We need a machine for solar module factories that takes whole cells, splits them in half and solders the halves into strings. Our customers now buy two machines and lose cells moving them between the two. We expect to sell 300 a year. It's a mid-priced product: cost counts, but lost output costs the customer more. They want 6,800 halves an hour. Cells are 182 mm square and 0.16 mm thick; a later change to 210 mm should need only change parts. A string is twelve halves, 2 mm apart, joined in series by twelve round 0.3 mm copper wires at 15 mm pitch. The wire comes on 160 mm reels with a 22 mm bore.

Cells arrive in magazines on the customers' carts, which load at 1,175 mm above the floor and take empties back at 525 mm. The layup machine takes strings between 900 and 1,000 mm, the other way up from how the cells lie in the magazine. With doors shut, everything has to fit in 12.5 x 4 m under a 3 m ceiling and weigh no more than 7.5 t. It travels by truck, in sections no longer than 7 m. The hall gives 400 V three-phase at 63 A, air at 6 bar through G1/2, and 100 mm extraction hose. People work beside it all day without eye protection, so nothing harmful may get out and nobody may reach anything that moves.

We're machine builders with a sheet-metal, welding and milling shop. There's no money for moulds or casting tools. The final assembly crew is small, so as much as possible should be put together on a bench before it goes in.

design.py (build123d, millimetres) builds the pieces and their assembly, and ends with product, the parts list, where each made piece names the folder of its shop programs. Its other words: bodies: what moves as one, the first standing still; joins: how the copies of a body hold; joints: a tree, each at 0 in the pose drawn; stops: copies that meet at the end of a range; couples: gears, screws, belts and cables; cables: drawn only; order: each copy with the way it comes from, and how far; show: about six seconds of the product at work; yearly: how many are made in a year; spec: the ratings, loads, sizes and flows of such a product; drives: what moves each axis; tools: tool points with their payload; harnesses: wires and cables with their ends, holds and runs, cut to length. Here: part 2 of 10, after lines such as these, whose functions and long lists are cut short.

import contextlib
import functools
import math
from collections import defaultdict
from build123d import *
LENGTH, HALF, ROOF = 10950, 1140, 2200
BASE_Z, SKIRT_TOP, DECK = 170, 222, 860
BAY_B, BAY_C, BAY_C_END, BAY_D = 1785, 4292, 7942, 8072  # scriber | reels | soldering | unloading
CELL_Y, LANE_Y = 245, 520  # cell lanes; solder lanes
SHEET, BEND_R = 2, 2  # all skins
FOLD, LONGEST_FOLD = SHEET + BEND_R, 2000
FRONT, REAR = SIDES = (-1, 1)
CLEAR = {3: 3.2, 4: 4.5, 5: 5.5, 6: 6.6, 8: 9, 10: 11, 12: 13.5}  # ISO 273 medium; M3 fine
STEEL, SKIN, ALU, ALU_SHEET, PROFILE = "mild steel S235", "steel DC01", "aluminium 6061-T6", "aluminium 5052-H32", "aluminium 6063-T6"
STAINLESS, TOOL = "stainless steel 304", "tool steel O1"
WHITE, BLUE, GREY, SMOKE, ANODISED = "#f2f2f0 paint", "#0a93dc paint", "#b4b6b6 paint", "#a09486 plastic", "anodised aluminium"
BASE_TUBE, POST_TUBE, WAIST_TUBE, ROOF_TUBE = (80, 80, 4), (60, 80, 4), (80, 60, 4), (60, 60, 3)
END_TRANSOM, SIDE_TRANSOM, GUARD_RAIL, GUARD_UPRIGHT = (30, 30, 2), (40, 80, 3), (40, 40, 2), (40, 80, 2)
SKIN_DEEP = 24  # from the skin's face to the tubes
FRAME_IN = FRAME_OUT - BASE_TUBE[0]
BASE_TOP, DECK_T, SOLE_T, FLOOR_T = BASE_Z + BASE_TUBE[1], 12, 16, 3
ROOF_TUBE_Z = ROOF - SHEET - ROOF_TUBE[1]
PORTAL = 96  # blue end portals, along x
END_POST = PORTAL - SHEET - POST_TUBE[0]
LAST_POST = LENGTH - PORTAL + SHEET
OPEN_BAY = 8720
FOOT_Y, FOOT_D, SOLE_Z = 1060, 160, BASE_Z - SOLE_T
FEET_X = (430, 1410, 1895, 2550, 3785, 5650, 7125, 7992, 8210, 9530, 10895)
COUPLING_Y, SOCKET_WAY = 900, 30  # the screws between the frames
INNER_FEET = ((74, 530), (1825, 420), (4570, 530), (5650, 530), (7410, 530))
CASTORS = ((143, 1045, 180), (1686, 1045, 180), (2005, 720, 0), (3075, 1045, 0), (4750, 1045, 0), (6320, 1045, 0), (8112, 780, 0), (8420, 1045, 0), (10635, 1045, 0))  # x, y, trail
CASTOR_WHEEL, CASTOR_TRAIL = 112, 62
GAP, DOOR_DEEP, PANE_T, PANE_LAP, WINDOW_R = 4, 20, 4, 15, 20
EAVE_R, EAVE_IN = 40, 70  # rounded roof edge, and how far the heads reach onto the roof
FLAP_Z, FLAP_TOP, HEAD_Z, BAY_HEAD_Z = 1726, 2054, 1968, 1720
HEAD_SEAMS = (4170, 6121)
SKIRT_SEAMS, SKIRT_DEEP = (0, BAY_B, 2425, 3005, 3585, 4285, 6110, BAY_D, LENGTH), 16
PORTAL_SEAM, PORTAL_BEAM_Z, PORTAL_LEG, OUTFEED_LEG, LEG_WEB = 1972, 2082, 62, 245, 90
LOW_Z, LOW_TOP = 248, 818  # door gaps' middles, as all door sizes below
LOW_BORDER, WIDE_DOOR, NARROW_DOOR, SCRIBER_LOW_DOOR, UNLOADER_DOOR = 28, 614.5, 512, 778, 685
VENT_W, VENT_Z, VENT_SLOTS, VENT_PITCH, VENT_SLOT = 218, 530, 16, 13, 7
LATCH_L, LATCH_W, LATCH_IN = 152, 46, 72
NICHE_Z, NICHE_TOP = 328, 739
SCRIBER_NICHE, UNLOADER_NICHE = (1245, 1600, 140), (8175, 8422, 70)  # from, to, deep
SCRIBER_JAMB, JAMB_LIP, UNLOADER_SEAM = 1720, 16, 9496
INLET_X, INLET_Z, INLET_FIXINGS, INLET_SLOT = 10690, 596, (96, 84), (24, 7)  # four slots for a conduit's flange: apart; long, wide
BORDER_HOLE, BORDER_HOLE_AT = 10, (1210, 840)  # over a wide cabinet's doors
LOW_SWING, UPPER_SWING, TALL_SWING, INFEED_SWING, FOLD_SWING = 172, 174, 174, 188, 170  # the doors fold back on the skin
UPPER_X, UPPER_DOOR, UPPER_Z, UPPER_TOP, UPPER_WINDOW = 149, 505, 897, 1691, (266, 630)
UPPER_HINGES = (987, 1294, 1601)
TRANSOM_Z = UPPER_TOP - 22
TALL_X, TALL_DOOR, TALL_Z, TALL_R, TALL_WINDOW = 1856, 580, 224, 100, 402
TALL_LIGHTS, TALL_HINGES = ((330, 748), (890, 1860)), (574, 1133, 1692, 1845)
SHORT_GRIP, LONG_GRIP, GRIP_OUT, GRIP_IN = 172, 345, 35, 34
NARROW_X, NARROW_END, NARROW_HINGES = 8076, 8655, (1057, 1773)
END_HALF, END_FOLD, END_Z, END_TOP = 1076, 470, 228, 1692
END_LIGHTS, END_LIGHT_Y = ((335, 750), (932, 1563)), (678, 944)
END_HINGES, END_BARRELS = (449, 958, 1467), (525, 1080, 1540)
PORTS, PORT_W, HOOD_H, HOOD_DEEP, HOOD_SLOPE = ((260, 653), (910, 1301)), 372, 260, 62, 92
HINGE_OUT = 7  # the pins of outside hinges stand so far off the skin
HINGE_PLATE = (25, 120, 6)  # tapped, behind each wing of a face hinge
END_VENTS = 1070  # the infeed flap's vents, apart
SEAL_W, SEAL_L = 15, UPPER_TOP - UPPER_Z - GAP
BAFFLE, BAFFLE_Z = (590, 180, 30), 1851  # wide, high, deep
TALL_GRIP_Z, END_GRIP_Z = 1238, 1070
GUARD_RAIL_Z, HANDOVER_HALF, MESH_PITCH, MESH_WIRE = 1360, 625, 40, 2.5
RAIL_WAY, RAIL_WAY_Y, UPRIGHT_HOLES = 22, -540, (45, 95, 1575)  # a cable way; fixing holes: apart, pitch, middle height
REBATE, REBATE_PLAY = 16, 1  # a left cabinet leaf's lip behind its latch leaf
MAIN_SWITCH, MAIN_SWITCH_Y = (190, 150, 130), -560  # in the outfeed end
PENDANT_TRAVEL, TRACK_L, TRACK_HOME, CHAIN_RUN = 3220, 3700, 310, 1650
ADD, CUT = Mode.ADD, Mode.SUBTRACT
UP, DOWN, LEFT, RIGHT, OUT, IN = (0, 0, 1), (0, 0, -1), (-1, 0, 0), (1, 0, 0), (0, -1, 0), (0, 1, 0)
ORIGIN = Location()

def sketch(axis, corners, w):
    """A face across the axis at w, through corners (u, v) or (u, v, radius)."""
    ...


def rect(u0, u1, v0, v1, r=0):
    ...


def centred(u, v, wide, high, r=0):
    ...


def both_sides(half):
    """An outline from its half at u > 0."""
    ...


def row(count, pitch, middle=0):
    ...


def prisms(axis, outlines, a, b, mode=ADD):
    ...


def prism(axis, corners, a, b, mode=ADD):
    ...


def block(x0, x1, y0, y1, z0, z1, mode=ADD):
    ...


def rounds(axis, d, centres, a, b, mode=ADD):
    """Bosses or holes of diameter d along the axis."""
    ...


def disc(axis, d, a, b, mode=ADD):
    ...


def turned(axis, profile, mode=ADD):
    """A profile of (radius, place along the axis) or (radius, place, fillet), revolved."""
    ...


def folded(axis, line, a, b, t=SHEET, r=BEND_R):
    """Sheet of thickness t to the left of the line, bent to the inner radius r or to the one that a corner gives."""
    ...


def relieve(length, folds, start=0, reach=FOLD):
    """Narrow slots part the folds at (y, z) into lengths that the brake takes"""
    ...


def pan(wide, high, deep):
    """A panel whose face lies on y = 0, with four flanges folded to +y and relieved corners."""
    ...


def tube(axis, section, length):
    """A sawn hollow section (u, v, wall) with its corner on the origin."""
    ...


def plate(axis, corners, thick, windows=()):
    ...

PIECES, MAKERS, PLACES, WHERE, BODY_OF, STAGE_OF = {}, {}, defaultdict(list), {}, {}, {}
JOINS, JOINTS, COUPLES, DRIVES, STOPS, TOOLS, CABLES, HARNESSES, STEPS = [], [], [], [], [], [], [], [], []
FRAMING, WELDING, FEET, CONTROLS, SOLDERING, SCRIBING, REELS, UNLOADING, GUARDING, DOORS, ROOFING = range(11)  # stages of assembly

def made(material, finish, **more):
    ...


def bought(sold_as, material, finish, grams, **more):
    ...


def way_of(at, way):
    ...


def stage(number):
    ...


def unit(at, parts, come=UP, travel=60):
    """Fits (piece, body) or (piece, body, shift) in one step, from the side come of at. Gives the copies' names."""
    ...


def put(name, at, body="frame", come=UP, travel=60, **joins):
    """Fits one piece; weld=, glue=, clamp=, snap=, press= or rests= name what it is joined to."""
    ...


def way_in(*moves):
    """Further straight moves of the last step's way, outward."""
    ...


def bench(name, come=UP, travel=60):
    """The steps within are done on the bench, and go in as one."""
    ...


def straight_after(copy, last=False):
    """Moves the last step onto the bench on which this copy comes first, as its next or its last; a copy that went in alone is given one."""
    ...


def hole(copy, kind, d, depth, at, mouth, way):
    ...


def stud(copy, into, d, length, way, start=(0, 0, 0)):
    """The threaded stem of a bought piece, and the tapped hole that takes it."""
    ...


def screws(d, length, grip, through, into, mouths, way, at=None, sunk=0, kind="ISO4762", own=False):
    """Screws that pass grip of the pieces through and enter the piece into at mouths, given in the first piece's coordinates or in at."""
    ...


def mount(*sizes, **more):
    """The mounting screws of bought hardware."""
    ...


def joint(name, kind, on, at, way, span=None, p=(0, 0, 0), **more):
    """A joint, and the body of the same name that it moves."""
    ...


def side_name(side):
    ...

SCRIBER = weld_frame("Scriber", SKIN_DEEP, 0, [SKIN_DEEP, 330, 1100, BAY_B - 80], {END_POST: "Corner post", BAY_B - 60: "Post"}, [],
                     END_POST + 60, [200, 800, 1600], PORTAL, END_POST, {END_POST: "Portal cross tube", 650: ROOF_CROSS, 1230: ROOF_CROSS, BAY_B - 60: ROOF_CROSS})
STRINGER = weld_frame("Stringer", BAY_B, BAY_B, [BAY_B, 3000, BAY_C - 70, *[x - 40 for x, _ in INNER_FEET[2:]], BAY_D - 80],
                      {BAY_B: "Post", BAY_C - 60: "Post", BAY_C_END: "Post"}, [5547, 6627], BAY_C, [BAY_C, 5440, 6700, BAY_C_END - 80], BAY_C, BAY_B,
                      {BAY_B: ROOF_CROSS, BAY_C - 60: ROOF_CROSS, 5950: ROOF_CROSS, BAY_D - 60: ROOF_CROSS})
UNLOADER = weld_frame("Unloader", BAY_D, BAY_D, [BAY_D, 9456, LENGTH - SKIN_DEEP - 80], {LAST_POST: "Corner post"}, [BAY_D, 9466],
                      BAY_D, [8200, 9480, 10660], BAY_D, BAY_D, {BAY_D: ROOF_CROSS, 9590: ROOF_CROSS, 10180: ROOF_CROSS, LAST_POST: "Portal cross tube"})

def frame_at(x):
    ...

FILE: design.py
def fit_feet():
    bars = {}
    for x, kind in ((74, "Cross sole bar"), (1825, "Sole plate"), *[(x, "Cross sole bar") for x, _ in INNER_FEET[2:]], (8112, "Castor sole bar")):
        above = next(copy for x0, copy in frame_at(x)["cross"].items() if x0 < x < x0 + 80)
        bars[x] = put(kind, Pos(x, 0, SOLE_Z), come=DOWN, weld=above), above
    stage(FEET)
    for s in SIDES:
        for x, y in [(x, FOOT_Y) for x in FEET_X] + list(INNER_FEET):
            bar, above = (frame_at(x)["sole"][s], frame_at(x)["rail"][s]) if y == FOOT_Y else bars[x]
            foot = put("Levelling foot", Pos(x, s * y, SOLE_Z), come=DOWN, travel=35)
            stud(foot, bar, 20, 30, UP)
            hole(above, "clear", 22, BASE_TUBE[2], WHERE[foot], (0, 0, SOLE_T), UP)
        for x, y, trail in CASTORS:
            bar = frame_at(x)["sole"][s] if y > 1000 else bars[min(bars, key=lambda b: abs(b - x))][0]
            fork, _ = unit(Pos(x, s * y, SOLE_Z) * Rot(0, 0, -s * trail), [("Castor fork", "frame"), ("Castor wheel", "frame", Pos(CASTOR_TRAIL, 0, CASTOR_WHEEL / 2 + 2 - SOLE_Z))], DOWN, 20)
            stud(fork, bar, 16, 14, UP)
    for x, before, after in ((BAY_B, SCRIBER, STRINGER), (BAY_D, STRINGER, UNLOADER)):
        wide, high, wall = BASE_TUBE
        ends = [(x + wall, s * COUPLING_Y, BASE_Z + high / 2) for s in SIDES]
        tubes = [before["cross"][x - wide], after["cross"][x]]
        for s, copy in zip(SIDES, tubes):  # the walls that meet are bolted; key and socket pass the far walls
            for _, y, z in ends:
                hole(copy, "clear", SOCKET_WAY, wall, ORIGIN, (x + s * wide, y, z), (-s, 0, 0))
        screws(12, 25, 2 * wall, tubes, None, ends, RIGHT, at=ORIGIN)
        way_in((-wide, 0, 0))
        unit(ORIGIN, [("Coupling nut", "frame", Pos(*end) * Rot(0, 90, 0)) for end in ends], RIGHT, wide + 20)


fit_feet()


# ---------------------------------------------------------------- Fixed skin
# Panels lie with their face on y = 0, x to the right as seen from outside, +y inward.

LOW_H = DECK - SKIRT_TOP


def wall(side, x0, x1, z=0):
    """Where a panel from x0 to x1 lies on the front, or turned round on the rear"""
    return Pos(x0, -HALF, z) if side == FRONT else Pos(x1, HALF, z) * Rot(0, 0, 180)


INFEED_END, OUTFEED_END = Rot(0, 0, -90), Pos(LENGTH, 0, 0) * Rot(0, 0, 90)


def head(length, bottom):
    with BuildPart() as part:
        folded("X", [(EAVE_IN, 0), (0, 0, EAVE_R - SHEET), (0, bottom - ROOF), (SKIN_DEEP, bottom - ROOF)], 1, length - 1)
    return part.part


@made(SKIN, WHITE)
def make_scriber_head():
    return head(BAY_B - PORTAL, FLAP_TOP + GAP / 2)


@made(SKIN, WHITE)
def make_reel_bay_head():
    return head(HEAD_SEAMS[0] - BAY_B, HEAD_Z + GAP / 2)


@made(SKIN, WHITE)
def make_solder_bay_head():
    return head(HEAD_SEAMS[1] - HEAD_SEAMS[0], HEAD_Z + GAP / 2)


@made(SKIN, WHITE)
def make_narrow_head():
    return head(OPEN_BAY - BAY_D, HEAD_Z + GAP / 2)


@made(SKIN, WHITE)
def make_open_bay_head():
    return head(LENGTH - PORTAL - OPEN_BAY, BAY_HEAD_Z)


def panel(wide, high, openings=(), deep=SKIN_DEEP):
    with BuildPart() as part:
        pan(wide, high, deep)
        if openings:
            prisms("Y", openings, 0, SHEET, CUT)
    return part.part


def low_opening(u, wide):
    return rect(u - GAP / 2, u + wide + GAP / 2, LOW_Z - SKIRT_TOP - GAP / 2, LOW_TOP - SKIRT_TOP + GAP / 2)


def vent(u, z, wide=VENT_W, slots=VENT_SLOTS):
    return [centred(u, v, wide, VENT_SLOT) for v in row(slots, VENT_PITCH, z)]


@made(SKIN, WHITE)
def make_scriber_low_surround():
    return panel(SCRIBER_JAMB - PORTAL, LOW_H, [low_opening(32, 2 * SCRIBER_LOW_DOOR)])


@made(SKIN, WHITE)
def make_wide_surround():
    with BuildPart() as part:
        add(panel(2 * (WIDE_DOOR + LOW_BORDER), LOW_H, [low_opening(LOW_BORDER, 2 * WIDE_DOOR)]))
        rounds("Y", BORDER_HOLE, [(BORDER_HOLE_AT[0], BORDER_HOLE_AT[1] - SKIRT_TOP)], 0, SHEET, CUT)
    return part.part


@made(SKIN, WHITE)
def make_narrow_surround():
    return panel(2 * (NARROW_DOOR + LOW_BORDER), LOW_H, [low_opening(LOW_BORDER, 2 * NARROW_DOOR)])


@made(SKIN, WHITE)
def make_unloader_surround():
    return panel(UNLOADER_SEAM - BAY_D, LOW_H, [low_opening(16, 2 * UNLOADER_DOOR)])


@made(SKIN, WHITE)
def make_outfeed_surround():
    with BuildPart() as part:
        add(panel(LENGTH - PORTAL - UNLOADER_SEAM, LOW_H, [low_opening(48, 2 * NARROW_DOOR)]))
        rounds("Y", 70, [(INLET_X - UNLOADER_SEAM, INLET_Z - SKIRT_TOP)], 0, SHEET, CUT)
        prisms("Y", [centred(u, z, *INLET_SLOT, INLET_SLOT[1] / 2) for u in row(2, INLET_FIXINGS[0], INLET_X - UNLOADER_SEAM) for z in row(2, INLET_FIXINGS[1], INLET_Z - SKIRT_TOP)], 0, SHEET, CUT)
    return part.part


@made(SKIN, WHITE)
def make_rear_unloader_panel():
    wide = LENGTH - PORTAL - BAY_D
    return panel(wide, LOW_H, [slot for u in row(4, UNLOADER_DOOR, wide / 2) for slot in vent(u, VENT_Z - SKIRT_TOP)])


@made(SKIN, WHITE)
def make_scriber_upper_surround():
    return panel(SCRIBER_JAMB - PORTAL, FLAP_Z - GAP / 2 - DECK, [rect(UPPER_X - PORTAL - GAP / 2, UPPER_X - PORTAL + 3 * UPPER_DOOR + GAP / 2, UPPER_Z - DECK - GAP / 2, UPPER_TOP - DECK + GAP / 2)])


@made(SKIN, WHITE)
def make_scriber_jamb():
    wide = BAY_B - SCRIBER_JAMB
    with BuildPart() as part:  # its lip lies on the post
        folded("Z", [(0, SKIN_DEEP), (0, 0), (wide, 0), (wide, SKIN_DEEP), (wide - JAMB_LIP, SKIN_DEEP)], 0, FLAP_Z - GAP / 2 - SKIRT_TOP)
    return part.part


def tall_jamb(wide):
    """A jamb whose foot sweeps round the door's corner, toward +x."""
    high, r = HEAD_Z - SKIRT_TOP, TALL_R + GAP
    with BuildPart() as part:
        folded("Z", [(JAMB_LIP, SKIN_DEEP), (0, SKIN_DEEP), (0, 0), (wide, 0), (wide, SKIN_DEEP)], 0, high)
        block(wide - FOLD, wide, 0, SKIN_DEEP, 0, r + 2, CUT)
        block(wide - FOLD, wide + 0.7 * r, 0, SHEET, 0, r)
        rounds("Y", 2 * r, [(wide + r - 0.5, r)], 0, SHEET, CUT)
    return part.part


@made(SKIN, WHITE)
def make_left_tall_jamb():
    return tall_jamb(TALL_X - GAP / 2 - BAY_B)


@made(SKIN, WHITE)
def make_right_tall_jamb():
    return mirror(tall_jamb(BAY_C - TALL_X - 4 * TALL_DOOR - GAP / 2), Plane.YZ)


@made(SKIN, WHITE)
def make_solder_bay_jamb():
    return panel(BAY_D - BAY_C_END, HEAD_Z - SKIRT_TOP, [centred(74, 912 - SKIRT_TOP, 30, 76, 12)])


@made(SKIN, WHITE)
def make_open_bay_jamb():
    return panel(OPEN_BAY - NARROW_END - GAP / 2, HEAD_Z - DECK - 2)


def niche_panel(wide, niche, x0):
    return panel(wide - GAP, LOW_TOP - LOW_Z - GAP, [rect(niche[0] - x0, niche[1] - x0, NICHE_Z - LOW_Z - GAP / 2, NICHE_TOP - LOW_Z - GAP / 2)])


@made(SKIN, WHITE)
def make_scriber_niche_panel():
    return niche_panel(SCRIBER_LOW_DOOR, SCRIBER_NICHE, PORTAL + 32 + SCRIBER_LOW_DOOR + GAP / 2)


@made(SKIN, WHITE)
def make_unloader_niche_panel():
    return niche_panel(UNLOADER_DOOR, UNLOADER_NICHE, BAY_D + 16 + GAP / 2)


@made(SKIN, WHITE)
def make_scriber_niche():  # a pan that stands with its flanges on the back of the panel
    x0, x1, deep = SCRIBER_NICHE
    with BuildPart() as part:
        pan(x1 - x0 + 2 * SHEET, NICHE_TOP - NICHE_Z + 2 * SHEET, deep)
        rounds("Y", 7, [(u, z) for u in (148, 218) for z in (145, 295)], 0, SHEET, CUT)
        prism("X", centred(65, 225, 24, 116, 11), 0, SHEET, CUT)  # hose ways
        prism("Z", centred(280, 65, 90, 24, 11), 0, SHEET, CUT)
    return part.part


@made(SKIN, WHITE)
def make_unloader_niche():
    x0, x1, deep = UNLOADER_NICHE
    return panel(x1 - x0 + 2 * SHEET, NICHE_TOP - NICHE_Z + 2 * SHEET, [centred(135, 368, 50, 66, 10)], deep)


def skirt(k):
    length = SKIRT_SEAMS[k[1]] - SKIRT_SEAMS[k[0]]
    with BuildPart() as part:
        high = SKIRT_TOP - BASE_Z
        folded("X", [(SKIRT_DEEP, high), (0, high), (0, -SHEET), (SKIRT_DEEP + 20, -SHEET)], 1, length - 1)  # it reaches under the base rail
        relieve(length, [(0, -SHEET), (0, high)])
    return part.part


@made(SKIN, BLUE)
def make_scriber_skirt():
    return skirt((0, 1))


@made(SKIN, BLUE)
def make_first_door_skirt():
    return skirt((1, 2))


@made(SKIN, BLUE)
def make_middle_door_skirt():
    return skirt((2, 3))


@made(SKIN, BLUE)
def make_last_door_skirt():
    return skirt((4, 5))


@made(SKIN, BLUE)
def make_solder_bay_skirt():
    return skirt((5, 6))


@made(SKIN, BLUE)
def make_cooling_bay_skirt():
    return skirt((6, 7))


@made(SKIN, BLUE)
def make_unloader_skirt():
    return skirt((7, 8))


def portal_leg(outer, inner_from):
    """The cover of a front corner post at the infeed end; its inner web is cut back below the deck."""
    with BuildPart() as part:
        folded("Z", [(0, outer), (0, 0), (PORTAL, 0), (PORTAL, LEG_WEB)], 0, PORTAL_SEAM - 1 - SKIRT_TOP)
        block(PORTAL - SHEET, PORTAL, SKIN_DEEP - 1, LEG_WEB, 0, inner_from - SKIRT_TOP, CUT)
        if outer == OUTFEED_LEG:
            prism("Y", centred(42, 1206 - SKIRT_TOP, 50, 56, 20), 0, SHEET, CUT)  # way for a button box's cable
            rounds("X", 22, [(52, 1622 - SKIRT_TOP), (60, 907 - SKIRT_TOP)], PORTAL - SHEET, PORTAL, CUT)
    return part.part


@made(SKIN, BLUE)
def make_outfeed_leg_web():  # butt welded to its leg and ground flush, as the brake can't fold so deep a channel
    with BuildPart() as part:
        block(0, SHEET, LEG_WEB, OUTFEED_LEG, DECK - 6 - SKIRT_TOP, PORTAL_SEAM - 1 - SKIRT_TOP)
        rounds("X", 22, [(222, 907 - SKIRT_TOP)], 0, SHEET, CUT)
        rounds("X", 9, [(110, z - SKIRT_TOP) for z in row(3, 343, 1286)], 0, SHEET, CUT)
    return part.part


@made(SKIN, BLUE)
def make_front_infeed_leg():
    return portal_leg(PORTAL_LEG, DECK + 2)


@made(SKIN, BLUE)
def make_rear_infeed_leg():
    return mirror(portal_leg(PORTAL_LEG, DECK + 2), Plane.XZ)


@made(SKIN, BLUE)
def make_front_outfeed_leg():
    return mirror(portal_leg(OUTFEED_LEG, DECK - 6), Plane.XZ)


@made(SKIN, BLUE)
def make_rear_outfeed_leg():
    return portal_leg(OUTFEED_LEG, DECK - 6)


@made(SKIN, BLUE)
def make_portal_crown():
    with BuildPart() as part:
        low = PORTAL_SEAM + 1 - ROOF
        folded("Y", [(HALF, low), (HALF, 0, EAVE_R - SHEET), (-HALF, 0, EAVE_R - SHEET), (-HALF, low)], SHEET, PORTAL)
    return part.part


@made(SKIN, BLUE)
def make_portal_face():
    low, inner = PORTAL_SEAM + 1 - ROOF, HALF - PORTAL_LEG
    return plate("Y", both_sides([(inner, PORTAL_BEAM_Z - ROOF), (inner, low), (HALF, low), (HALF, 0, EAVE_R)]), SHEET)


@made(SKIN, WHITE)
def make_infeed_sill():
    with BuildPart() as part:
        high = END_Z - GAP / 2 - BASE_Z
        folded("X", [(SKIN_DEEP, high), (0, high), (0, 0), (SKIN_DEEP, 0)], -END_HALF, END_HALF)
        relieve(2 * END_HALF, [(0, 0), (0, high)], -END_HALF)
    return part.part


@made(SKIN, BLUE)
def make_skirt_return():
    with BuildPart() as part:
        high = SKIRT_TOP - BASE_Z
        folded("X", [(SKIN_DEEP, high), (0, high), (0, 0), (SKIN_DEEP, 0)], -19, 19)
    return part.part


@made(STEEL, WHITE)
def make_infeed_transom():
    return tube("X", END_TRANSOM, 2 * END_HALF)


@made(STEEL, WHITE)
def make_scriber_transom():  # doors and flap shut against it
    return tube("X", SIDE_TRANSOM, BAY_B - POST_TUBE[0] - PORTAL - GAP)


@made(SKIN, WHITE)
def make_outfeed_panel():
    half = HALF - OUTFEED_LEG - 1
    return panel(2 * half, LOW_H, [centred(half + MAIN_SWITCH_Y, INLET_Z - SKIRT_TOP, MAIN_SWITCH[0] + 2, MAIN_SWITCH[1] + 2, 3)])


@made(STEEL, GREY)
def make_guard_rail():
    return tube("Y", GUARD_RAIL, 2 * FRAME_IN)


@made(STEEL, GREY)
def make_guard_upright():
    return tube("Z", GUARD_UPRIGHT, ROOF_TUBE_Z - GUARD_RAIL_Z - 40)


@made(STEEL, GREY)
def make_guard_edging():
    wide, high = FRAME_IN - HANDOVER_HALF, GUARD_RAIL_Z - DECK - 16
    return plate("X", [(0, 0), (0, -high), (wide, -high), (wide, 14 - high), (26, 14 - high), (26, 0)], 4)


def mesh(columns, rows):
    with BuildPart() as part:
        wide, high, clear = columns * MESH_PITCH + MESH_WIRE, rows * MESH_PITCH + MESH_WIRE, MESH_PITCH - MESH_WIRE
        holes = [sketch("X", centred(u, v, clear, clear), 0).outer_wire() for u in row(columns, MESH_PITCH) for v in row(rows, MESH_PITCH, high / 2)]
        extrude(Face(sketch("X", centred(0, high / 2, wide, high), 0).outer_wire(), holes), amount=MESH_WIRE, dir=RIGHT, clean=False)
    return part.part


@bought("welded wire mesh 40 x 40 x 2.5, 1840 x 720", "steel", WHITE, 2600)
def make_upper_mesh():
    return mesh(46, 18)


@bought("welded wire mesh 40 x 40 x 2.5, 320 x 480", "steel", WHITE, 320)
def make_side_mesh():
    return mesh(8, 12)


@bought("cable entry grommet 70 with flange and strain relief, for cable 22 to 23", "rubber EPDM", "black rubber", 80)
def make_supply_grommet():
    with BuildPart() as part:
        turned("Y", [(11.2, -3), (36, -3), (38, -6), (43, -6, 2), (43, 0), (35, 0), (35, SHEET), (35.6, SHEET), (33, 8), (30, 8), (30, 0), (18, 0), (16, 22), (11.2, 22)])
    return part.part


FIXED = {}


def fit_fixed_skin():
    stage(WELDING)
    for s in SIDES:
        def weld_on(name, x0, x1, z, to, shift=ORIGIN):  # stitch welded along the flanges
            FIXED[name, x0, s] = put(name, wall(s, x0, x1, z) * shift, come=OUT, travel=80, weld=to)
            return FIXED[name, x0, s]
        transom = weld_on("Scriber transom", PORTAL + GAP, BAY_B - 60, TRANSOM_Z, SCRIBER["post"][BAY_B - 60, s], Pos(0, SKIN_DEEP, 0))
        low = weld_on("Scriber low surround", PORTAL, SCRIBER_JAMB, SKIRT_TOP, [SCRIBER["rail"][s], SCRIBER["deck"]])
        jamb = weld_on("Scriber jamb", SCRIBER_JAMB, BAY_B, SKIRT_TOP, SCRIBER["post"][BAY_B - 60, s])
        weld_on("Scriber upper surround", PORTAL, SCRIBER_JAMB, DECK, [low, jamb, transom])
        posts = [STRINGER["post"][BAY_B, s], STRINGER["post"][BAY_C - 60, s]][::-s]
        weld_on("Left tall jamb", BAY_B, BAY_C, SKIRT_TOP, posts[0])
        weld_on("Right tall jamb", BAY_B, BAY_C, SKIRT_TOP, posts[1], Pos(BAY_C - BAY_B, 0, 0))
        for name, x0, x1 in LOW_BAYS[s] + [("Rear unloader panel", BAY_D, LENGTH - PORTAL)] * (s == REAR):
            weld_on(name, x0, x1, SKIRT_TOP, [frame_at(x0)["rail"][s], frame_at(x0)["deck"]])
        weld_on("Solder bay jamb", BAY_C_END, BAY_D, SKIRT_TOP, [STRINGER["rail"][s], STRINGER["post"][BAY_C_END, s]])
        FIXED["Open bay jamb", s] = put("Open bay jamb", narrow_wall(s) * Pos(NARROW_END + GAP / 2, 0, DECK + 2), come=OUT, weld=UNLOADER["post"][OPEN_BAY, s])
        for name, x0, x1 in (("Scriber head", PORTAL, BAY_B), ("Reel bay head", BAY_B, HEAD_SEAMS[0]), ("Solder bay head", *HEAD_SEAMS), ("Solder bay head", HEAD_SEAMS[1], BAY_D),
                             ("Narrow head", BAY_D, OPEN_BAY), ("Open bay head", OPEN_BAY, LENGTH - PORTAL)):
            weld_on(name, x0, x1, ROOF, frame_at(x0)["top"][s])
    for name, (x0, x1, deep), u in (("Scriber", SCRIBER_NICHE, PORTAL + 32 + SCRIBER_LOW_DOOR), ("Unloader", UNLOADER_NICHE, BAY_D + 16)):
        for s in SIDES if name == "Scriber" else [FRONT]:
            bay = (PORTAL, SCRIBER_JAMB) if name == "Scriber" else (BAY_D, UNLOADER_SEAM)
            at = wall(s, *bay) * Pos(-bay[0], 0, 0)
            face = put(f"{name} niche panel", at * Pos(u + GAP / 2, 0, LOW_Z + GAP / 2), come=OUT, weld=frame_at(x0)["waist"][s])
            put(f"{name} niche", at * Pos(x1 + SHEET, SHEET + deep, NICHE_Z - SHEET) * Rot(0, 0, 180), come=OUT, travel=120, weld=face)
    put("Infeed sill", INFEED_END * Pos(0, 0, BASE_Z), come=OUT, weld=SCRIBER["cross"][SKIN_DEEP])
    put("Infeed transom", INFEED_END * Pos(-END_HALF, END_POST - 30, END_TOP + GAP / 2), come=OUT, weld=[SCRIBER["post"][END_POST, s] for s in SIDES])
    put("Outfeed panel", OUTFEED_END * Pos(OUTFEED_LEG + 1 - HALF, 0, SKIRT_TOP), come=OUT, weld=UNLOADER["cross"][LENGTH - SKIN_DEEP - 80])
    x = LAST_POST + 10
    rail = put("Guard rail", Pos(x, -FRAME_IN, GUARD_RAIL_Z), come=RIGHT, weld=[UNLOADER["post"][LAST_POST, s] for s in SIDES])
    uprights = [put("Guard upright", Pos(x, s * 730 - 40, GUARD_RAIL_Z + 40), come=RIGHT, weld=[rail, UNLOADER["roof"][LAST_POST]]) for s in SIDES]
    hole(rail, "clear", RAIL_WAY, GUARD_RAIL[2], ORIGIN, (x, RAIL_WAY_Y, GUARD_RAIL_Z + GUARD_RAIL[1] / 2), RIGHT)
    for y in row(2, UPRIGHT_HOLES[0], GUARD_UPRIGHT[1] / 2):
        for z in row(3, *UPRIGHT_HOLES[1:]):
            hole(uprights[0], "clear", CLEAR[6], GUARD_UPRIGHT[2], WHERE[uprights[0]], (0, y, z - GUARD_RAIL_Z - GUARD_RAIL[1]), RIGHT)
    put("Upper mesh", Pos(x + 40, 0, GUARD_RAIL_Z + 26), come=RIGHT, weld=[rail] + uprights)
    for s in SIDES:
        put("Guard edging", Pos(x + 34, s * HANDOVER_HALF, GUARD_RAIL_Z) * Rot(0, 0, 90 - 90 * s) * Pos(-2, 0, 0), come=(s, 0, 0), weld=[rail, UNLOADER["post"][LAST_POST, s]])
        put("Side mesh", Pos(x + 40, s * (HANDOVER_HALF + 175), DECK + 28), come=RIGHT, weld=rail)
        put("Skirt return", INFEED_END * Pos(s * (END_HALF + 20), 0, BASE_Z), come=OUT, weld=SCRIBER["rail"][-s])


def narrow_wall(side):
    """The narrow door and its jamb hang upside down on the rear"""
    return Pos(0, -HALF, 0) if side == FRONT else Pos(0, HALF, DECK + 2 + HEAD_Z) * Rot(180, 0, 0)


def fit_trim():
    stage(DOORS)
    skirts = ("Scriber skirt", "First door skirt", "Middle door skirt", "Middle door skirt", "Last door skirt", "Solder bay skirt", "Cooling bay skirt", "Unloader skirt")
    for s in SIDES:
        for name, x0, x1 in zip(skirts, SKIRT_SEAMS, SKIRT_SEAMS[1:]):
            strip = put(name, wall(s, x0, x1, BASE_Z) * Pos(0, SKIN_DEEP - SKIRT_DEEP, 0), come=OUT)
            screws(5, 10, SHEET, strip, frame_at(x0)["rail"][s], [(u, SKIRT_DEEP + 13, 0) for u in row(2, round(0.6 * (x1 - x0), -1), (x1 - x0) / 2)], UP, kind="ISO7380")
    for end, f, post, names in ((ORIGIN, SCRIBER, END_POST, ("Front infeed leg", "Rear infeed leg")), (Pos(LENGTH, 0, 0) * Rot(0, 0, 180), UNLOADER, LAST_POST, ("Rear outfeed leg", "Front outfeed leg"))):
        for s, name in zip(SIDES, names):
            with bench(name.lower(), way_of(end, (0, s, 0)), 260):
                leg = put(name, end * Pos(0, s * HALF, SKIRT_TOP), come=(0, s, 0), travel=260)
                if f is UNLOADER:
                    put("Outfeed leg web", WHERE[leg] * Pos(PORTAL - SHEET / 2, 0, 0) * Rot(0, 0, 90 + 90 * s) * Pos(-SHEET / 2, 0, 0), come=IN, weld=leg)
            screws(6, 12, SHEET, leg, f["post"][post, s if f is SCRIBER else -s], [(PORTAL - SHEET, -s * 70, z - SKIRT_TOP) for z in (1000, 1540)], LEFT, kind="ISO7380")
        at = end * INFEED_END * Pos(0, 0, ROOF)
        crown = put("Portal crown", at, travel=240)
        FIXED["Portal face", post] = put("Portal face", at, come=OUT, weld=crown)
        screws(6, 12, SHEET, crown, f["roof"][post], [(s * 800, END_POST + 30, -SHEET) for s in SIDES], DOWN, kind="ISO7380")
    put("Supply grommet", Pos(INLET_X, -HALF, INLET_Z), come=OUT, snap=FIXED["Outfeed surround", UNLOADER_SEAM, FRONT])


WIDE_BAY = 2 * (WIDE_DOOR + LOW_BORDER)
CABINETS = [("Wide surround", BAY_C, BAY_C + WIDE_BAY), ("Narrow surround", BAY_C + WIDE_BAY, BAY_C_END - WIDE_BAY), ("Wide surround", BAY_C_END - WIDE_BAY, BAY_C_END)]
LOW_BAYS = {FRONT: CABINETS + [("Unloader surround", BAY_D, UNLOADER_SEAM), ("Outfeed surround", UNLOADER_SEAM, LENGTH - PORTAL)], REAR: CABINETS}
fit_fixed_skin()
fit_trim()

# ---------------------------------------------------------------- Door hardware
# A hinge's origin is the middle of the door gap on the skin's face; its pin runs along z and the door lies toward +x.

FACE_HINGE, BARREL_HINGE = "adjustable friction hinge 60 x 60, die-cast, 6 N m, with screws", "weld-on barrel hinge 16 x 108, captive pin"
HIDDEN_HINGE, FOLD_HINGE = "cranked continuous hinge 500, knuckle 3.6", "continuous hinge 700, knuckle 3.6"


@bought(FACE_HINGE, "zinc", "chrome", 70)
def make_face_hinge_leaf():
    with BuildPart() as part:
        prism("Y", rect(-30, -7.5, -30, 30, 3), -6, 0)
        for z in (-30, 15):
            block(-12, 0, -7, -1, z, z + 15)
            rounds("Z", 13, [(0, -HINGE_OUT)], z, z + 15)
        rounds("Z", 6, [(0, -HINGE_OUT)], -15, 15)
    return part.part


@bought(FACE_HINGE, "zinc", "chrome", 60)
def make_face_hinge_wing():
    with BuildPart() as part:
        prism("Y", rect(7.5, 30, -30, 30, 3), -6, 0)
        block(0, 12, -7, -1, -14.9, 14.9)
        rounds("Z", 13, [(0, -HINGE_OUT)], -14.9, 14.9)
        rounds("Z", 6.05, [(0, -HINGE_OUT)], -15, 15, CUT)
    return part.part


@bought(BARREL_HINGE, STAINLESS, "stainless steel", 90)
def make_barrel_hinge_pin():
    with BuildPart() as part:
        rounds("Z", 13.5, [(0, -HINGE_OUT)], -54, 0)
        prism("Z", [(-11, 0), (-6, -9), (-3, -9), (-3, 0)], -54, 0)
        rounds("Z", 7, [(0, -HINGE_OUT)], 0, 35)
    return part.part


@bought(BARREL_HINGE, STAINLESS, "stainless steel", 70)
def make_barrel_hinge_socket():
    with BuildPart() as part:
        rounds("Z", 13.5, [(0, -HINGE_OUT)], 0.05, 54)
        prism("Z", [(11, 0), (6, -9), (3, -9), (3, 0)], 0.05, 54)
        rounds("Z", 7.1, [(0, -HINGE_OUT)], 0, 36, CUT)
    return part.part


def continuous_leaf(length, section, first):
    """One leaf of a continuous hinge; the one with the first knuckle carries the pin."""
    with BuildPart() as part:
        way = -1 if first else 1
        prism("Z", section, -length / 2, length / 2)
        for z in row(5, length / 5)[0 if first else 1::2]:
            rounds("Z", 3.6, [(0, -2)], z - length / 10 + 0.1, z + length / 10 - 0.1)
            block(way * 1.2, way * 2, -2, 1, z - length / 10 + 0.1, z + length / 10 - 0.1)
        rounds("Z", 2 if first else 2.1, [(0, -2)], 1 - length / 2, length / 2 - 1, ADD if first else CUT)
    return part.part


@bought(HIDDEN_HINGE, SKIN, WHITE, 90)
def make_hidden_hinge_leaf():
    return continuous_leaf(500, [(-1.2, 0.5), (-1.2, SHEET + 0.8), (-14, SHEET + 0.8), (-14, SHEET), (-2, SHEET), (-2, 0.5)], True)


@bought(HIDDEN_HINGE, SKIN, WHITE, 80)
def make_hidden_hinge_wing():
    return continuous_leaf(500, rect(1.2, 2, 0.5, 16), False)


@bought(FOLD_HINGE, SKIN, WHITE, 120)
def make_fold_hinge_leaf():
    return continuous_leaf(700, rect(-2, -1.2, 0.5, 14), True)


@bought(FOLD_HINGE, SKIN, WHITE, 110)
def make_fold_hinge_wing():
    return continuous_leaf(700, rect(1.2, 2, 0.5, 14), False)


def bar_handle(length):
    with BuildPart() as part:
        rounds("Z", 20, [(0, -GRIP_OUT)], -length / 2, length / 2)
        chamfer(part.edges().filter_by(GeomType.CIRCLE), 1.5)
        rounds("Y", 16, [(0, z) for z in row(2, length - 26)], -GRIP_OUT, 0)
    return part.part


@bought("bar handle 20 x 172, front fixing, with screws", STAINLESS, "stainless steel", 160)
def make_short_handle():
    return bar_handle(SHORT_GRIP)


@bought("bar handle 20 x 345, front fixing, with screws", STAINLESS, "stainless steel", 280)
def make_long_handle():
    return bar_handle(LONG_GRIP)


@bought("flush swing-handle latch 152 x 46 with key cylinder and clamp bracket", "zinc", "satin chrome", 260)
def make_flush_latch():
    with BuildPart() as part:
        prism("Y", centred(0, 0, LATCH_W, LATCH_L, 8), -4, 0)
        prism("Y", centred(0, 0, 30, 128, 3), 0, 18)
        prism("Y", centred(0, 0, 22, 116, 3), -4, 12, CUT)
        prism("Y", centred(0, 8, 16, 96, 3), -3, 12)  # the handle, folded in
        rounds("Y", 14, [(0, 44)], -5, -3)
    return part.part


def latch_hole(u, z, lying=False):
    return centred(u, z, *((128, 30) if lying else (30, 128)), 3)


def flush_pull(wide, high, deep, sheet):
    with BuildPart() as part:
        prism("Y", centred(0, 0, wide, high, 5), -2, 0)
        prism("Y", centred(0, 0, wide - 14, high - 14, 3), 0, deep)
        prisms("Z", [[(s * (wide / 2 - 8), sheet), (s * (wide / 2 - 6.5), sheet), (s * (wide / 2 - 8), sheet + 5)] for s in SIDES], -10, 10)  # barbs
        prism("Y", centred(0, 0, wide - 18, high - 18, 2), 0, deep - 1.5, CUT)
        prism("Y", centred(0, 0.12 * high, wide - 40, 0.42 * high, 3), -2, 0, CUT)
    return part.part


@bought("snap-in flush pull 138 x 94", "ABS", "#a9abb0 plastic", 50)
def make_flap_pull():
    return flush_pull(138, 94, 19, SHEET)


@bought("snap-in flush pull 106 x 66", "ABS", "#a9abb0 plastic", 30)
def make_door_pull():
    return flush_pull(106, 66, 19, SHEET)


@bought("snap-in flush pull 94 x 60", "ABS", "#a9abb0 plastic", 22)
def make_sash_pull():
    return flush_pull(94, 60, 13, PANE_T)


def axial_fan(size, thick):
    with BuildPart() as part:
        prism("Z", centred(0, 0, size, size, 5), 0, thick)
        disc("Z", size - 4, 0, thick, CUT)
        disc("Z", 0.4 * size, 0, thick - 2)
        prism("Z", centred(0, 0, size - 2, 5), 0, 3)
        prism("Z", centred(0, 0, 5, size - 2), 0, 3)
    return part.part


@bought("cabinet filter fan 205, 105 m3/h, 24 V 19 W, with screws", "ABS V0", "dark grey plastic", 700)
def make_cabinet_fan():
    with BuildPart() as part:
        prism("Z", centred(0, 0, 250, 226, 6), 0, 14)
        with Locations((0, 0, 14)):
            add(axial_fan(120, 38))
    return part.part


def pull_hole(u, z, wide, high):
    return centred(u, z, wide - 14, high - 14, 3)


# ---------------------------------------------------------------- Doors and flaps
# A leaf's origin is its lower left corner on the skin's face.

def leaf(wide, high, openings):
    return panel(wide - GAP, high - GAP, openings, DOOR_DEEP)


def pane(u0, u1, z0, z1):
    return plate("Y", rect(u0 - PANE_LAP, u1 + PANE_LAP, z0 - PANE_LAP, z1 + PANE_LAP, 10), PANE_T)

def low_door(wide, latch=None):
    z = VENT_Z - LOW_Z - GAP / 2
    if latch:
        return leaf(wide, LOW_TOP - LOW_Z, vent((wide - GAP) / 2, z) + [latch_hole(latch, z)])
    wide, high, lip = wide - GAP, LOW_TOP - LOW_Z - GAP, DOOR_DEEP + REBATE_PLAY
    with BuildPart() as part:  # the latch leaf shuts on this leaf's lip
        folded("Z", [(0, DOOR_DEEP), (0, 0), (wide, 0), (wide, lip), (wide + REBATE, lip)], FOLD, high - FOLD)
        folded("X", [(DOOR_DEEP, high), (0, high), (0, 0), (DOOR_DEEP, 0)], FOLD, wide - FOLD)
        prisms("Y", vent(wide / 2, z), 0, SHEET, CUT)
    return part.part


@made(SKIN, WHITE)
def make_scriber_low_door():
    return low_door(SCRIBER_LOW_DOOR, SCRIBER_LOW_DOOR - GAP - LATCH_IN)


@made(SKIN, WHITE)
def make_wide_door():
    return low_door(WIDE_DOOR)


@made(SKIN, WHITE)
def make_wide_latch_door():
    return low_door(WIDE_DOOR, LATCH_IN)


@made(SKIN, WHITE)
def make_narrow_door():
    return low_door(NARROW_DOOR)


@made(SKIN, WHITE)
def make_narrow_latch_door():
    return low_door(NARROW_DOOR, LATCH_IN)


@made(SKIN, WHITE)
def make_unloader_door():
    return low_door(UNLOADER_DOOR, LATCH_IN)


UPPER_LIGHT = centred((UPPER_DOOR - GAP) / 2, (UPPER_TOP - UPPER_Z - GAP) / 2, *UPPER_WINDOW, WINDOW_R)


@made(SKIN, WHITE)
def make_scriber_door():
    return leaf(UPPER_DOOR, UPPER_TOP - UPPER_Z, [UPPER_LIGHT])


@made(SKIN, WHITE)
def make_scriber_folding_leaf():
    return leaf(UPPER_DOOR, UPPER_TOP - UPPER_Z, [UPPER_LIGHT])


@bought("laser safety window 296 x 660 x 4, OD 6 at 1064 nm", "acrylic", SMOKE, 930)
def make_laser_pane():
    return pane(UPPER_LIGHT[0][0], UPPER_LIGHT[2][0], UPPER_LIGHT[0][1], UPPER_LIGHT[2][1])


TALL_U = (TALL_DOOR - GAP - TALL_WINDOW) / 2
TALL_FOOT = TALL_Z + GAP / 2


def tall_lights():
    return [rect(TALL_U, TALL_U + TALL_WINDOW, z0 - TALL_FOOT, z1 - TALL_FOOT, WINDOW_R) for z0, z1 in TALL_LIGHTS]


@made(SKIN, WHITE)
def make_tall_folding_leaf():
    return leaf(TALL_DOOR, HEAD_Z - TALL_Z, tall_lights())


@made(SKIN, WHITE)
def make_right_tall_folding_leaf():
    return leaf(TALL_DOOR, HEAD_Z - TALL_Z, tall_lights())


def tall_door():
    lights = tall_lights()
    lights[0][0] = (*lights[0][0][:2], 40)
    with BuildPart() as part:
        add(leaf(TALL_DOOR, HEAD_Z - TALL_Z, lights))
        block(0, TALL_R + 2, 0, DOOR_DEEP, 0, TALL_R + 2, CUT)  # the flanges stop short of the round corner
        prism("Y", [(0, 0, TALL_R - 1), (TALL_R, 0), (TALL_R, FOLD), (TALL_R + 2, FOLD), (TALL_R + 2, TALL_R + 2), (FOLD, TALL_R + 2), (FOLD, TALL_R), (0, TALL_R)], 0, SHEET)
    return part.part


@made(SKIN, WHITE)
def make_left_tall_door():
    return tall_door()


@made(SKIN, WHITE)
def make_right_tall_door():
    return mirror(tall_door(), Plane.YZ.offset((TALL_DOOR - GAP) / 2))


SHEAR_LIGHT = (100, 490, 201, 901)


@made(SKIN, WHITE)
def make_outfeed_door():
    u0, u1, z0, z1 = SHEAR_LIGHT
    return leaf(NARROW_END - NARROW_X, HEAD_Z - DECK - 2, [[(u0, z0, 10), (u1, z0, 70), (u1, z1, 70), (u0, z1, 10)], pull_hole(43, (z0 + z1) / 2, 66, 106)])


@made("PC", SMOKE)
def make_outfeed_pane():
    return pane(*SHEAR_LIGHT)


@made("PC", SMOKE)
def make_tall_pane():
    return pane(TALL_U, TALL_U + TALL_WINDOW, TALL_LIGHTS[0][0] - TALL_FOOT, TALL_LIGHTS[1][1] - TALL_FOOT)


END_FOOT, END_DOOR, END_LIGHT_W = END_Z + GAP / 2, END_HALF - END_FOLD, END_LIGHT_Y[1] - END_LIGHT_Y[0]


def end_door(u):
    return leaf(END_DOOR, END_TOP - END_Z, [rect(u, u + END_LIGHT_W, z0 - END_FOOT, z1 - END_FOOT, WINDOW_R) for z0, z1 in END_LIGHTS])


@made(SKIN, WHITE)
def make_left_infeed_door():
    return end_door(END_HALF - GAP / 2 - END_LIGHT_Y[1])


@made(SKIN, WHITE)
def make_right_infeed_door():
    return end_door(END_LIGHT_Y[0] - END_FOLD - GAP / 2)


@bought("laser safety window 296 x 1258 x 4, OD 6 at 1064 nm", "acrylic", SMOKE, 1770)
def make_infeed_pane():
    return pane(-END_LIGHT_W / 2, END_LIGHT_W / 2, END_LIGHTS[0][0] - END_FOOT, END_LIGHTS[1][1] - END_FOOT)


def port_leaf(u):  # the opening narrows behind the hood, whose cheeks stand on the leaf
    half = PORT_W / 2
    ports = [both_sides([(half - 8, z0 + 12, 5), (half - 8, z0 + HOOD_H + 2), (half, z0 + HOOD_H + 2), (half, z1, WINDOW_R)]) for z0, z1 in PORTS]
    return leaf(END_FOLD, END_TOP - END_Z, [[(u + c[0], c[1] - END_FOOT, *c[2:]) for c in port] for port in ports])


@made(SKIN, WHITE)
def make_left_port_leaf():
    return port_leaf(END_FOLD - GAP / 2 - CELL_Y)


@made(SKIN, WHITE)
def make_right_port_leaf():
    return port_leaf(CELL_Y - GAP / 2)


@made(SKIN, WHITE)
def make_port_hood():
    with BuildPart() as part:
        half, knee = PORT_W / 2, HOOD_SLOPE + FOLD
        folded("Z", [(-half, 0), (-half, -HOOD_DEEP), (half, -HOOD_DEEP), (half, 0)], knee, HOOD_H)
        folded("X", [(-HOOD_DEEP, knee), (-HOOD_DEEP, HOOD_SLOPE), (-2, 2)], FOLD - half, half - FOLD)
        for u in (-half, half - SHEET):  # cheeks
            prism("X", [(FOLD - HOOD_DEEP, knee), (FOLD - HOOD_DEEP, HOOD_SLOPE - 5), (-3, 4), (0, 4), (0, knee)], u, u + SHEET)
    return part.part


FLAP_W, FLAP_GRIP_Z = BAY_B - PORTAL, 1805 - FLAP_Z - GAP / 2
FLAP_LATCHES, END_PULLS, END_LATCHES = row(2, 610), row(2, 510), row(2, 910)


@made(ALU_SHEET, WHITE)
def make_side_flap():  # light enough for its friction hinges to hold it level
    u = (FLAP_W - GAP) / 2
    return leaf(FLAP_W, FLAP_TOP - FLAP_Z, [pull_hole(u, FLAP_GRIP_Z, 138, 94)] + [latch_hole(u + v, FLAP_GRIP_Z, True) for v in FLAP_LATCHES])


@made(ALU_SHEET, WHITE)
def make_infeed_flap():
    u = END_HALF - GAP / 2
    vents = [slot for v in row(2, END_VENTS, u) for slot in vent(v, 1921 - FLAP_Z, 555, 10)]
    return leaf(2 * END_HALF, PORTAL_BEAM_Z - GAP / 2 - FLAP_Z, vents + [pull_hole(u + v, FLAP_GRIP_Z, 138, 94) for v in END_PULLS] + [latch_hole(u + v, FLAP_GRIP_Z, True) for v in END_LATCHES])


@made(ALU_SHEET, WHITE)
def make_vent_baffle():
    """It stands on the flap behind a vent: air passes over its top, and light finds no straight way out"""
    wide, high, deep = BAFFLE
    with BuildPart() as part:
        folded("Z", [(-wide / 2, deep), (-wide / 2, 0), (wide / 2, 0), (wide / 2, deep)], FOLD, high)
        folded("X", [(0, high), (0, 0), (deep, 0)], FOLD - wide / 2, wide / 2 - FOLD)
    return part.part


@bought("self-adhesive black sponge strip 15 x 4 x 790", "rubber EPDM", "black rubber", 8)
def make_door_seal():  # it fills the gap beside a leaf of the laser cell, from the deck upward
    return plate("X", centred(FOLD + SEAL_W / 2, 0, SEAL_W, SEAL_L), GAP)


@made(STEEL, WHITE)
def make_hinge_plate():  # plug welded behind steel sheet, bonded behind the aluminium flaps
    wide, long, thick = HINGE_PLATE
    return plate("Y", centred(0, 0, wide, long), thick)


HUNG = {"left": ORIGIN, "right": Rot(0, 180, 0), "top": Rot(0, 90, 0)}


def hang(name, door, post, kind, places, hung, span, **more):
    """Hangs a leaf that is in place on face, barrel or fold hinges. Face hinges are screwed through the sheets into tapped plates."""
    fixed, moving = {"face": ("Face hinge leaf", "Face hinge wing"), "barrel": ("Barrel hinge pin", "Barrel hinge socket"), "fold": ("Fold hinge leaf", "Fold hinge wing")}[kind]
    for at in places:
        at = at * HUNG[hung] * (Pos(0, DOOR_DEEP, 0) * Rot(180, 0, 0) if kind == "fold" else ORIGIN)
        backing = {}
        for sheet, u in ((post, -20), (door, 20)) * (kind == "face"):
            backing[sheet] = put("Hinge plate", at * Pos(u, SHEET, 0), BODY_OF[sheet], IN, 30, **{"glue" if hung == "top" and sheet == door else "weld": sheet})
            straight_after(sheet)
        a, b = unit(at, [(fixed, BODY_OF[post]), (moving, name)], OUT, 25)
        for copy, into, u in ((a, post, -20), (b, door, 20)):
            if kind == "face":
                mount(5, 12, 3.5 + SHEET, [copy, into], backing[into], [(u, SHEET, z) for z in row(2, 36)], IN, sunk=2.5, kind="ISO7380")
            else:
                JOINS.append([copy, into, "weld"])
    joint(name, "hinge", BODY_OF[post], at, DOWN, [0, span], (0, -2 if kind == "fold" else -HINGE_OUT, 0), **({"holds_by": [a, b]} if hung == "top" else {}), **more)


def handle(name, length, door, at):
    grip = put(name, at, BODY_OF[door], OUT, 20)
    mount(5, 45, 39, grip, door, [(0, 0, z) for z in row(2, length - 26)], IN, sunk=7)


def fit_low_door(name, neighbour, kind, wide, surround, u, hung, latch=None):
    at = WHERE[surround] * Pos(u, 0, -SKIRT_TOP)
    pin = at * Pos(0 if hung == "left" else wide, 0, (LOW_Z + LOW_TOP) / 2) * HUNG[hung]
    a, b = unit(pin, [("Hidden hinge leaf", "frame"), ("Hidden hinge wing", name)], RIGHT, 20)
    JOINS.append([a, surround, "weld"])
    with bench(name, way_of(at, OUT), 100):
        door = put(kind, at * Pos(GAP / 2, 0, LOW_Z + GAP / 2), name, OUT, weld=b)
        if kind == "Wide door" and name.startswith("front"):  # power and drives stand behind these
            fan = put("Cabinet fan", at * Pos(wide / 2, SHEET, VENT_Z) * Rot(-90, 0, 0), name, UP, 20)
            mount(4, 16, 14, fan, door, [(x, y, 0) for x in row(2, 236) for y in row(2, 200)], DOWN)
    if latch:
        put("Flush latch", at * Pos(GAP / 2 + latch, 0, VENT_Z), name, OUT, 25, clamp=door)
    joint(name, "hinge", "frame", pin, DOWN, [0, LOW_SWING], (0, -2, 0), **({} if latch else {"after": {neighbour: 90}}))


def fit_flap(name, kind, at, wide, top, post, hinges, pulls, latches):
    flap = put(kind, at * Pos((GAP - wide) / 2, 0, FLAP_Z + GAP / 2), name, OUT)
    hang(name, flap, post, "face", [at * Pos(u, 0, top) for u in hinges], "top", 100)
    z = FLAP_Z + GAP / 2 + FLAP_GRIP_Z
    for u in pulls:
        put("Flap pull", at * Pos(u, 0, z), name, OUT, 25, snap=flap)
    for u in latches:
        put("Flush latch", at * Pos(u, 0, z) * Rot(0, 90, 0), name, OUT, 25, clamp=flap)


def glazed(kind, at, name, glass, shift=Pos(0, SHEET, 0)):
    """A leaf with its pane bonded in."""
    with bench(name, way_of(at, OUT)):
        door = put(kind, at, name)
        put(glass, at * shift, name, IN, 30, glue=door)
    return door


def fit_side_doors(s):
    side, every = side_name(s), 1 if s == FRONT else 2  # two hinges a leaf on the rear
    aside = {f"{side} pendant slide": PENDANT_TRAVEL}
    fit_flap(f"{side} flap", "Side flap", wall(s, PORTAL, BAY_B) * Pos(FLAP_W / 2, 0, 0), FLAP_W, FLAP_TOP, FIXED["Scriber head", PORTAL, s], row(3, 595)[::every], [0], FLAP_LATCHES)

    # Scriber: a folding pair and a single door
    at, surround, middle = wall(s, PORTAL, SCRIBER_JAMB) * Pos(UPPER_X - PORTAL, 0, 0), FIXED["Scriber upper surround", PORTAL, s], UPPER_HINGES[1]
    names = [f"{side} scriber door {k}" for k in (1, 2, 3)]
    with bench(f"{side} scriber pair", (0, s, 0)):
        doors = [glazed(kind, at * Pos(k * UPPER_DOOR + GAP / 2, 0, UPPER_Z + GAP / 2), names[k], "Laser pane") for k, kind in enumerate(("Scriber door", "Scriber folding leaf"))]
        hang(names[1], doors[1], doors[0], "fold", [at * Pos(UPPER_DOOR, 0, middle)], "left", FOLD_SWING, after={names[0]: 90})
    hang(names[0], doors[0], surround, "face", [at * Pos(0, 0, z) for z in UPPER_HINGES[::every]], "left", UPPER_SWING, **({"after": aside} if s == REAR else {}))
    doors.append(glazed("Scriber door", at * Pos(3 * UPPER_DOOR - GAP / 2, 0, UPPER_TOP - GAP / 2) * HUNG["right"], names[2], "Laser pane"))
    hang(names[2], doors[2], surround, "face", [at * Pos(3 * UPPER_DOOR, 0, z) for z in UPPER_HINGES[::every]], "right", UPPER_SWING)
    for door, u in ((doors[0], 0), (doors[2], 3 * UPPER_DOOR)):
        put("Door seal", at * Pos(u - GAP / 2, 0, middle), BODY_OF[door], IN, 30, glue=door)
        straight_after(door, last=True)
    for door, u in zip(doors, (UPPER_DOOR - GRIP_IN, 2 * UPPER_DOOR - GRIP_IN, 2 * UPPER_DOOR + GRIP_IN)):
        handle("Short handle", SHORT_GRIP, door, at * Pos(u, 0, middle))

    # Reel bay: two folding pairs, opened once the pendant is pushed aside
    at = wall(s, BAY_B, BAY_C) * Pos(TALL_X - BAY_B, 0, 0)
    for hung, outer, inner, k, way in (("left", "Left tall door", "Tall folding leaf", 0, 1), ("right", "Right tall door", "Right tall folding leaf", 3, -1)):
        first, second, edge = f"{side} tall door {k + 1}", f"{side} tall door {k + way + 1}", (k + (way < 0)) * TALL_DOOR
        with bench(f"{side} {hung} tall pair", (0, s, 0)):
            door = glazed(outer, at * Pos(k * TALL_DOOR + GAP / 2, 0, TALL_FOOT), first, "Tall pane")
            folding = glazed(inner, at * Pos((k + way) * TALL_DOOR + GAP / 2, 0, TALL_FOOT), second, "Tall pane")
            hang(second, folding, door, "fold", [at * Pos(edge + way * TALL_DOOR, 0, (TALL_Z + HEAD_Z) / 2)], hung, FOLD_SWING, after={**aside, first: 90})
        hinges = TALL_HINGES if s == FRONT else TALL_HINGES[::3]
        hang(first, door, FIXED[f"{hung.capitalize()} tall jamb", BAY_B, s], "barrel", [at * Pos(edge, 0, z) for z in hinges], hung, TALL_SWING, after=aside)
        for n, copy in enumerate((door, folding), 1):
            handle("Long handle", LONG_GRIP, copy, at * Pos(edge + way * (n * TALL_DOOR - GRIP_IN), 0, TALL_GRIP_Z))

    name, at = f"{side} outfeed door", narrow_wall(s)
    door = glazed("Outfeed door", at * Pos(NARROW_X + GAP / 2, 0, DECK + 2 + GAP / 2), name, "Outfeed pane")
    hang(name, door, FIXED["Open bay jamb", s], "face", [at * Pos(NARROW_END, 0, z) for z in NARROW_HINGES], "right", 120)
    put("Door pull", WHERE[door] * Pos(43, 0, (SHEAR_LIGHT[2] + SHEAR_LIGHT[3]) / 2) * Rot(0, 90, 0), name, OUT, 25, snap=door)

    low = [("Scriber low door", SCRIBER_LOW_DOOR, FIXED["Scriber low surround", PORTAL, s], 32, "left", SCRIBER_LOW_DOOR - GAP - LATCH_IN)]
    for surround, x0, _ in LOW_BAYS[s]:
        kind, wide, u = {"Wide": ("Wide", WIDE_DOOR, LOW_BORDER), "Narrow": ("Narrow", NARROW_DOOR, LOW_BORDER), "Unloader": ("Unloader", UNLOADER_DOOR, 16), "Outfeed": ("Narrow", NARROW_DOOR, 48)}[surround.split()[0]]
        if kind == "Unloader":
            low.append(("Unloader door", wide, FIXED[surround, x0, s], u + wide, "right", LATCH_IN))
        else:
            low += [(f"{kind} door", wide, FIXED[surround, x0, s], u, "left"), (f"{kind} latch door", wide, FIXED[surround, x0, s], u + wide, "right", LATCH_IN)]
    for k, door in enumerate(low, 1):
        fit_low_door(f"{side} low door {k}", f"{side} low door {k + 1}", *door)


def fit_infeed_doors():
    at = INFEED_END
    fit_flap("infeed flap", "Infeed flap", at, 2 * END_HALF, PORTAL_BEAM_Z - GAP / 2, FIXED["Portal face", END_POST], row(3, 918), END_PULLS, END_LATCHES)
    for u in row(2, END_VENTS):
        put("Vent baffle", at * Pos(u, SHEET + BAFFLE[2], BAFFLE_Z) * Rot(0, 0, 180), "infeed flap", OUT, weld="Infeed flap-1")
        straight_after("Infeed flap-1")
    for hung, s in (("left", -1), ("right", 1)):
        first, second = f"{hung} infeed door", f"{hung} port leaf"
        u = min(s * END_HALF, s * END_FOLD) + GAP / 2
        with bench(f"{hung} infeed pair", LEFT, 80):
            door = glazed(first.capitalize(), at * Pos(u, 0, END_FOOT), first, "Infeed pane", Pos(s * sum(END_LIGHT_Y) / 2 - u, SHEET, 0))
            with bench(second, LEFT, 80):
                folding = put(second.capitalize(), at * Pos(min(s * END_FOLD, 0) + GAP / 2, 0, END_FOOT), second)
                for z, _ in PORTS:
                    put("Port hood", at * Pos(s * CELL_Y, 0, z), second, OUT, weld=folding)
            hang(second, folding, door, "barrel", [at * Pos(s * END_FOLD, 0, z) for z in END_BARRELS], hung, 90)
            if s > 0:
                put("Door seal", at * Pos(-GAP / 2, 0, END_TOP - (GAP + SEAL_L) / 2), second, LEFT, 30, glue=folding)
        hang(first, door, "Rear infeed leg-1" if s < 0 else "Front infeed leg-1", "face", [at * Pos(s * END_HALF, 0, z) for z in END_HINGES], hung, INFEED_SWING, after={second: 90})
        handle("Long handle", LONG_GRIP, door, at * Pos(s * 575, 0, END_GRIP_Z))
        handle("Long handle", LONG_GRIP, folding, at * Pos(s * GRIP_IN, 0, END_GRIP_Z))


for s in SIDES:
    fit_side_doors(s)
fit_infeed_doors()
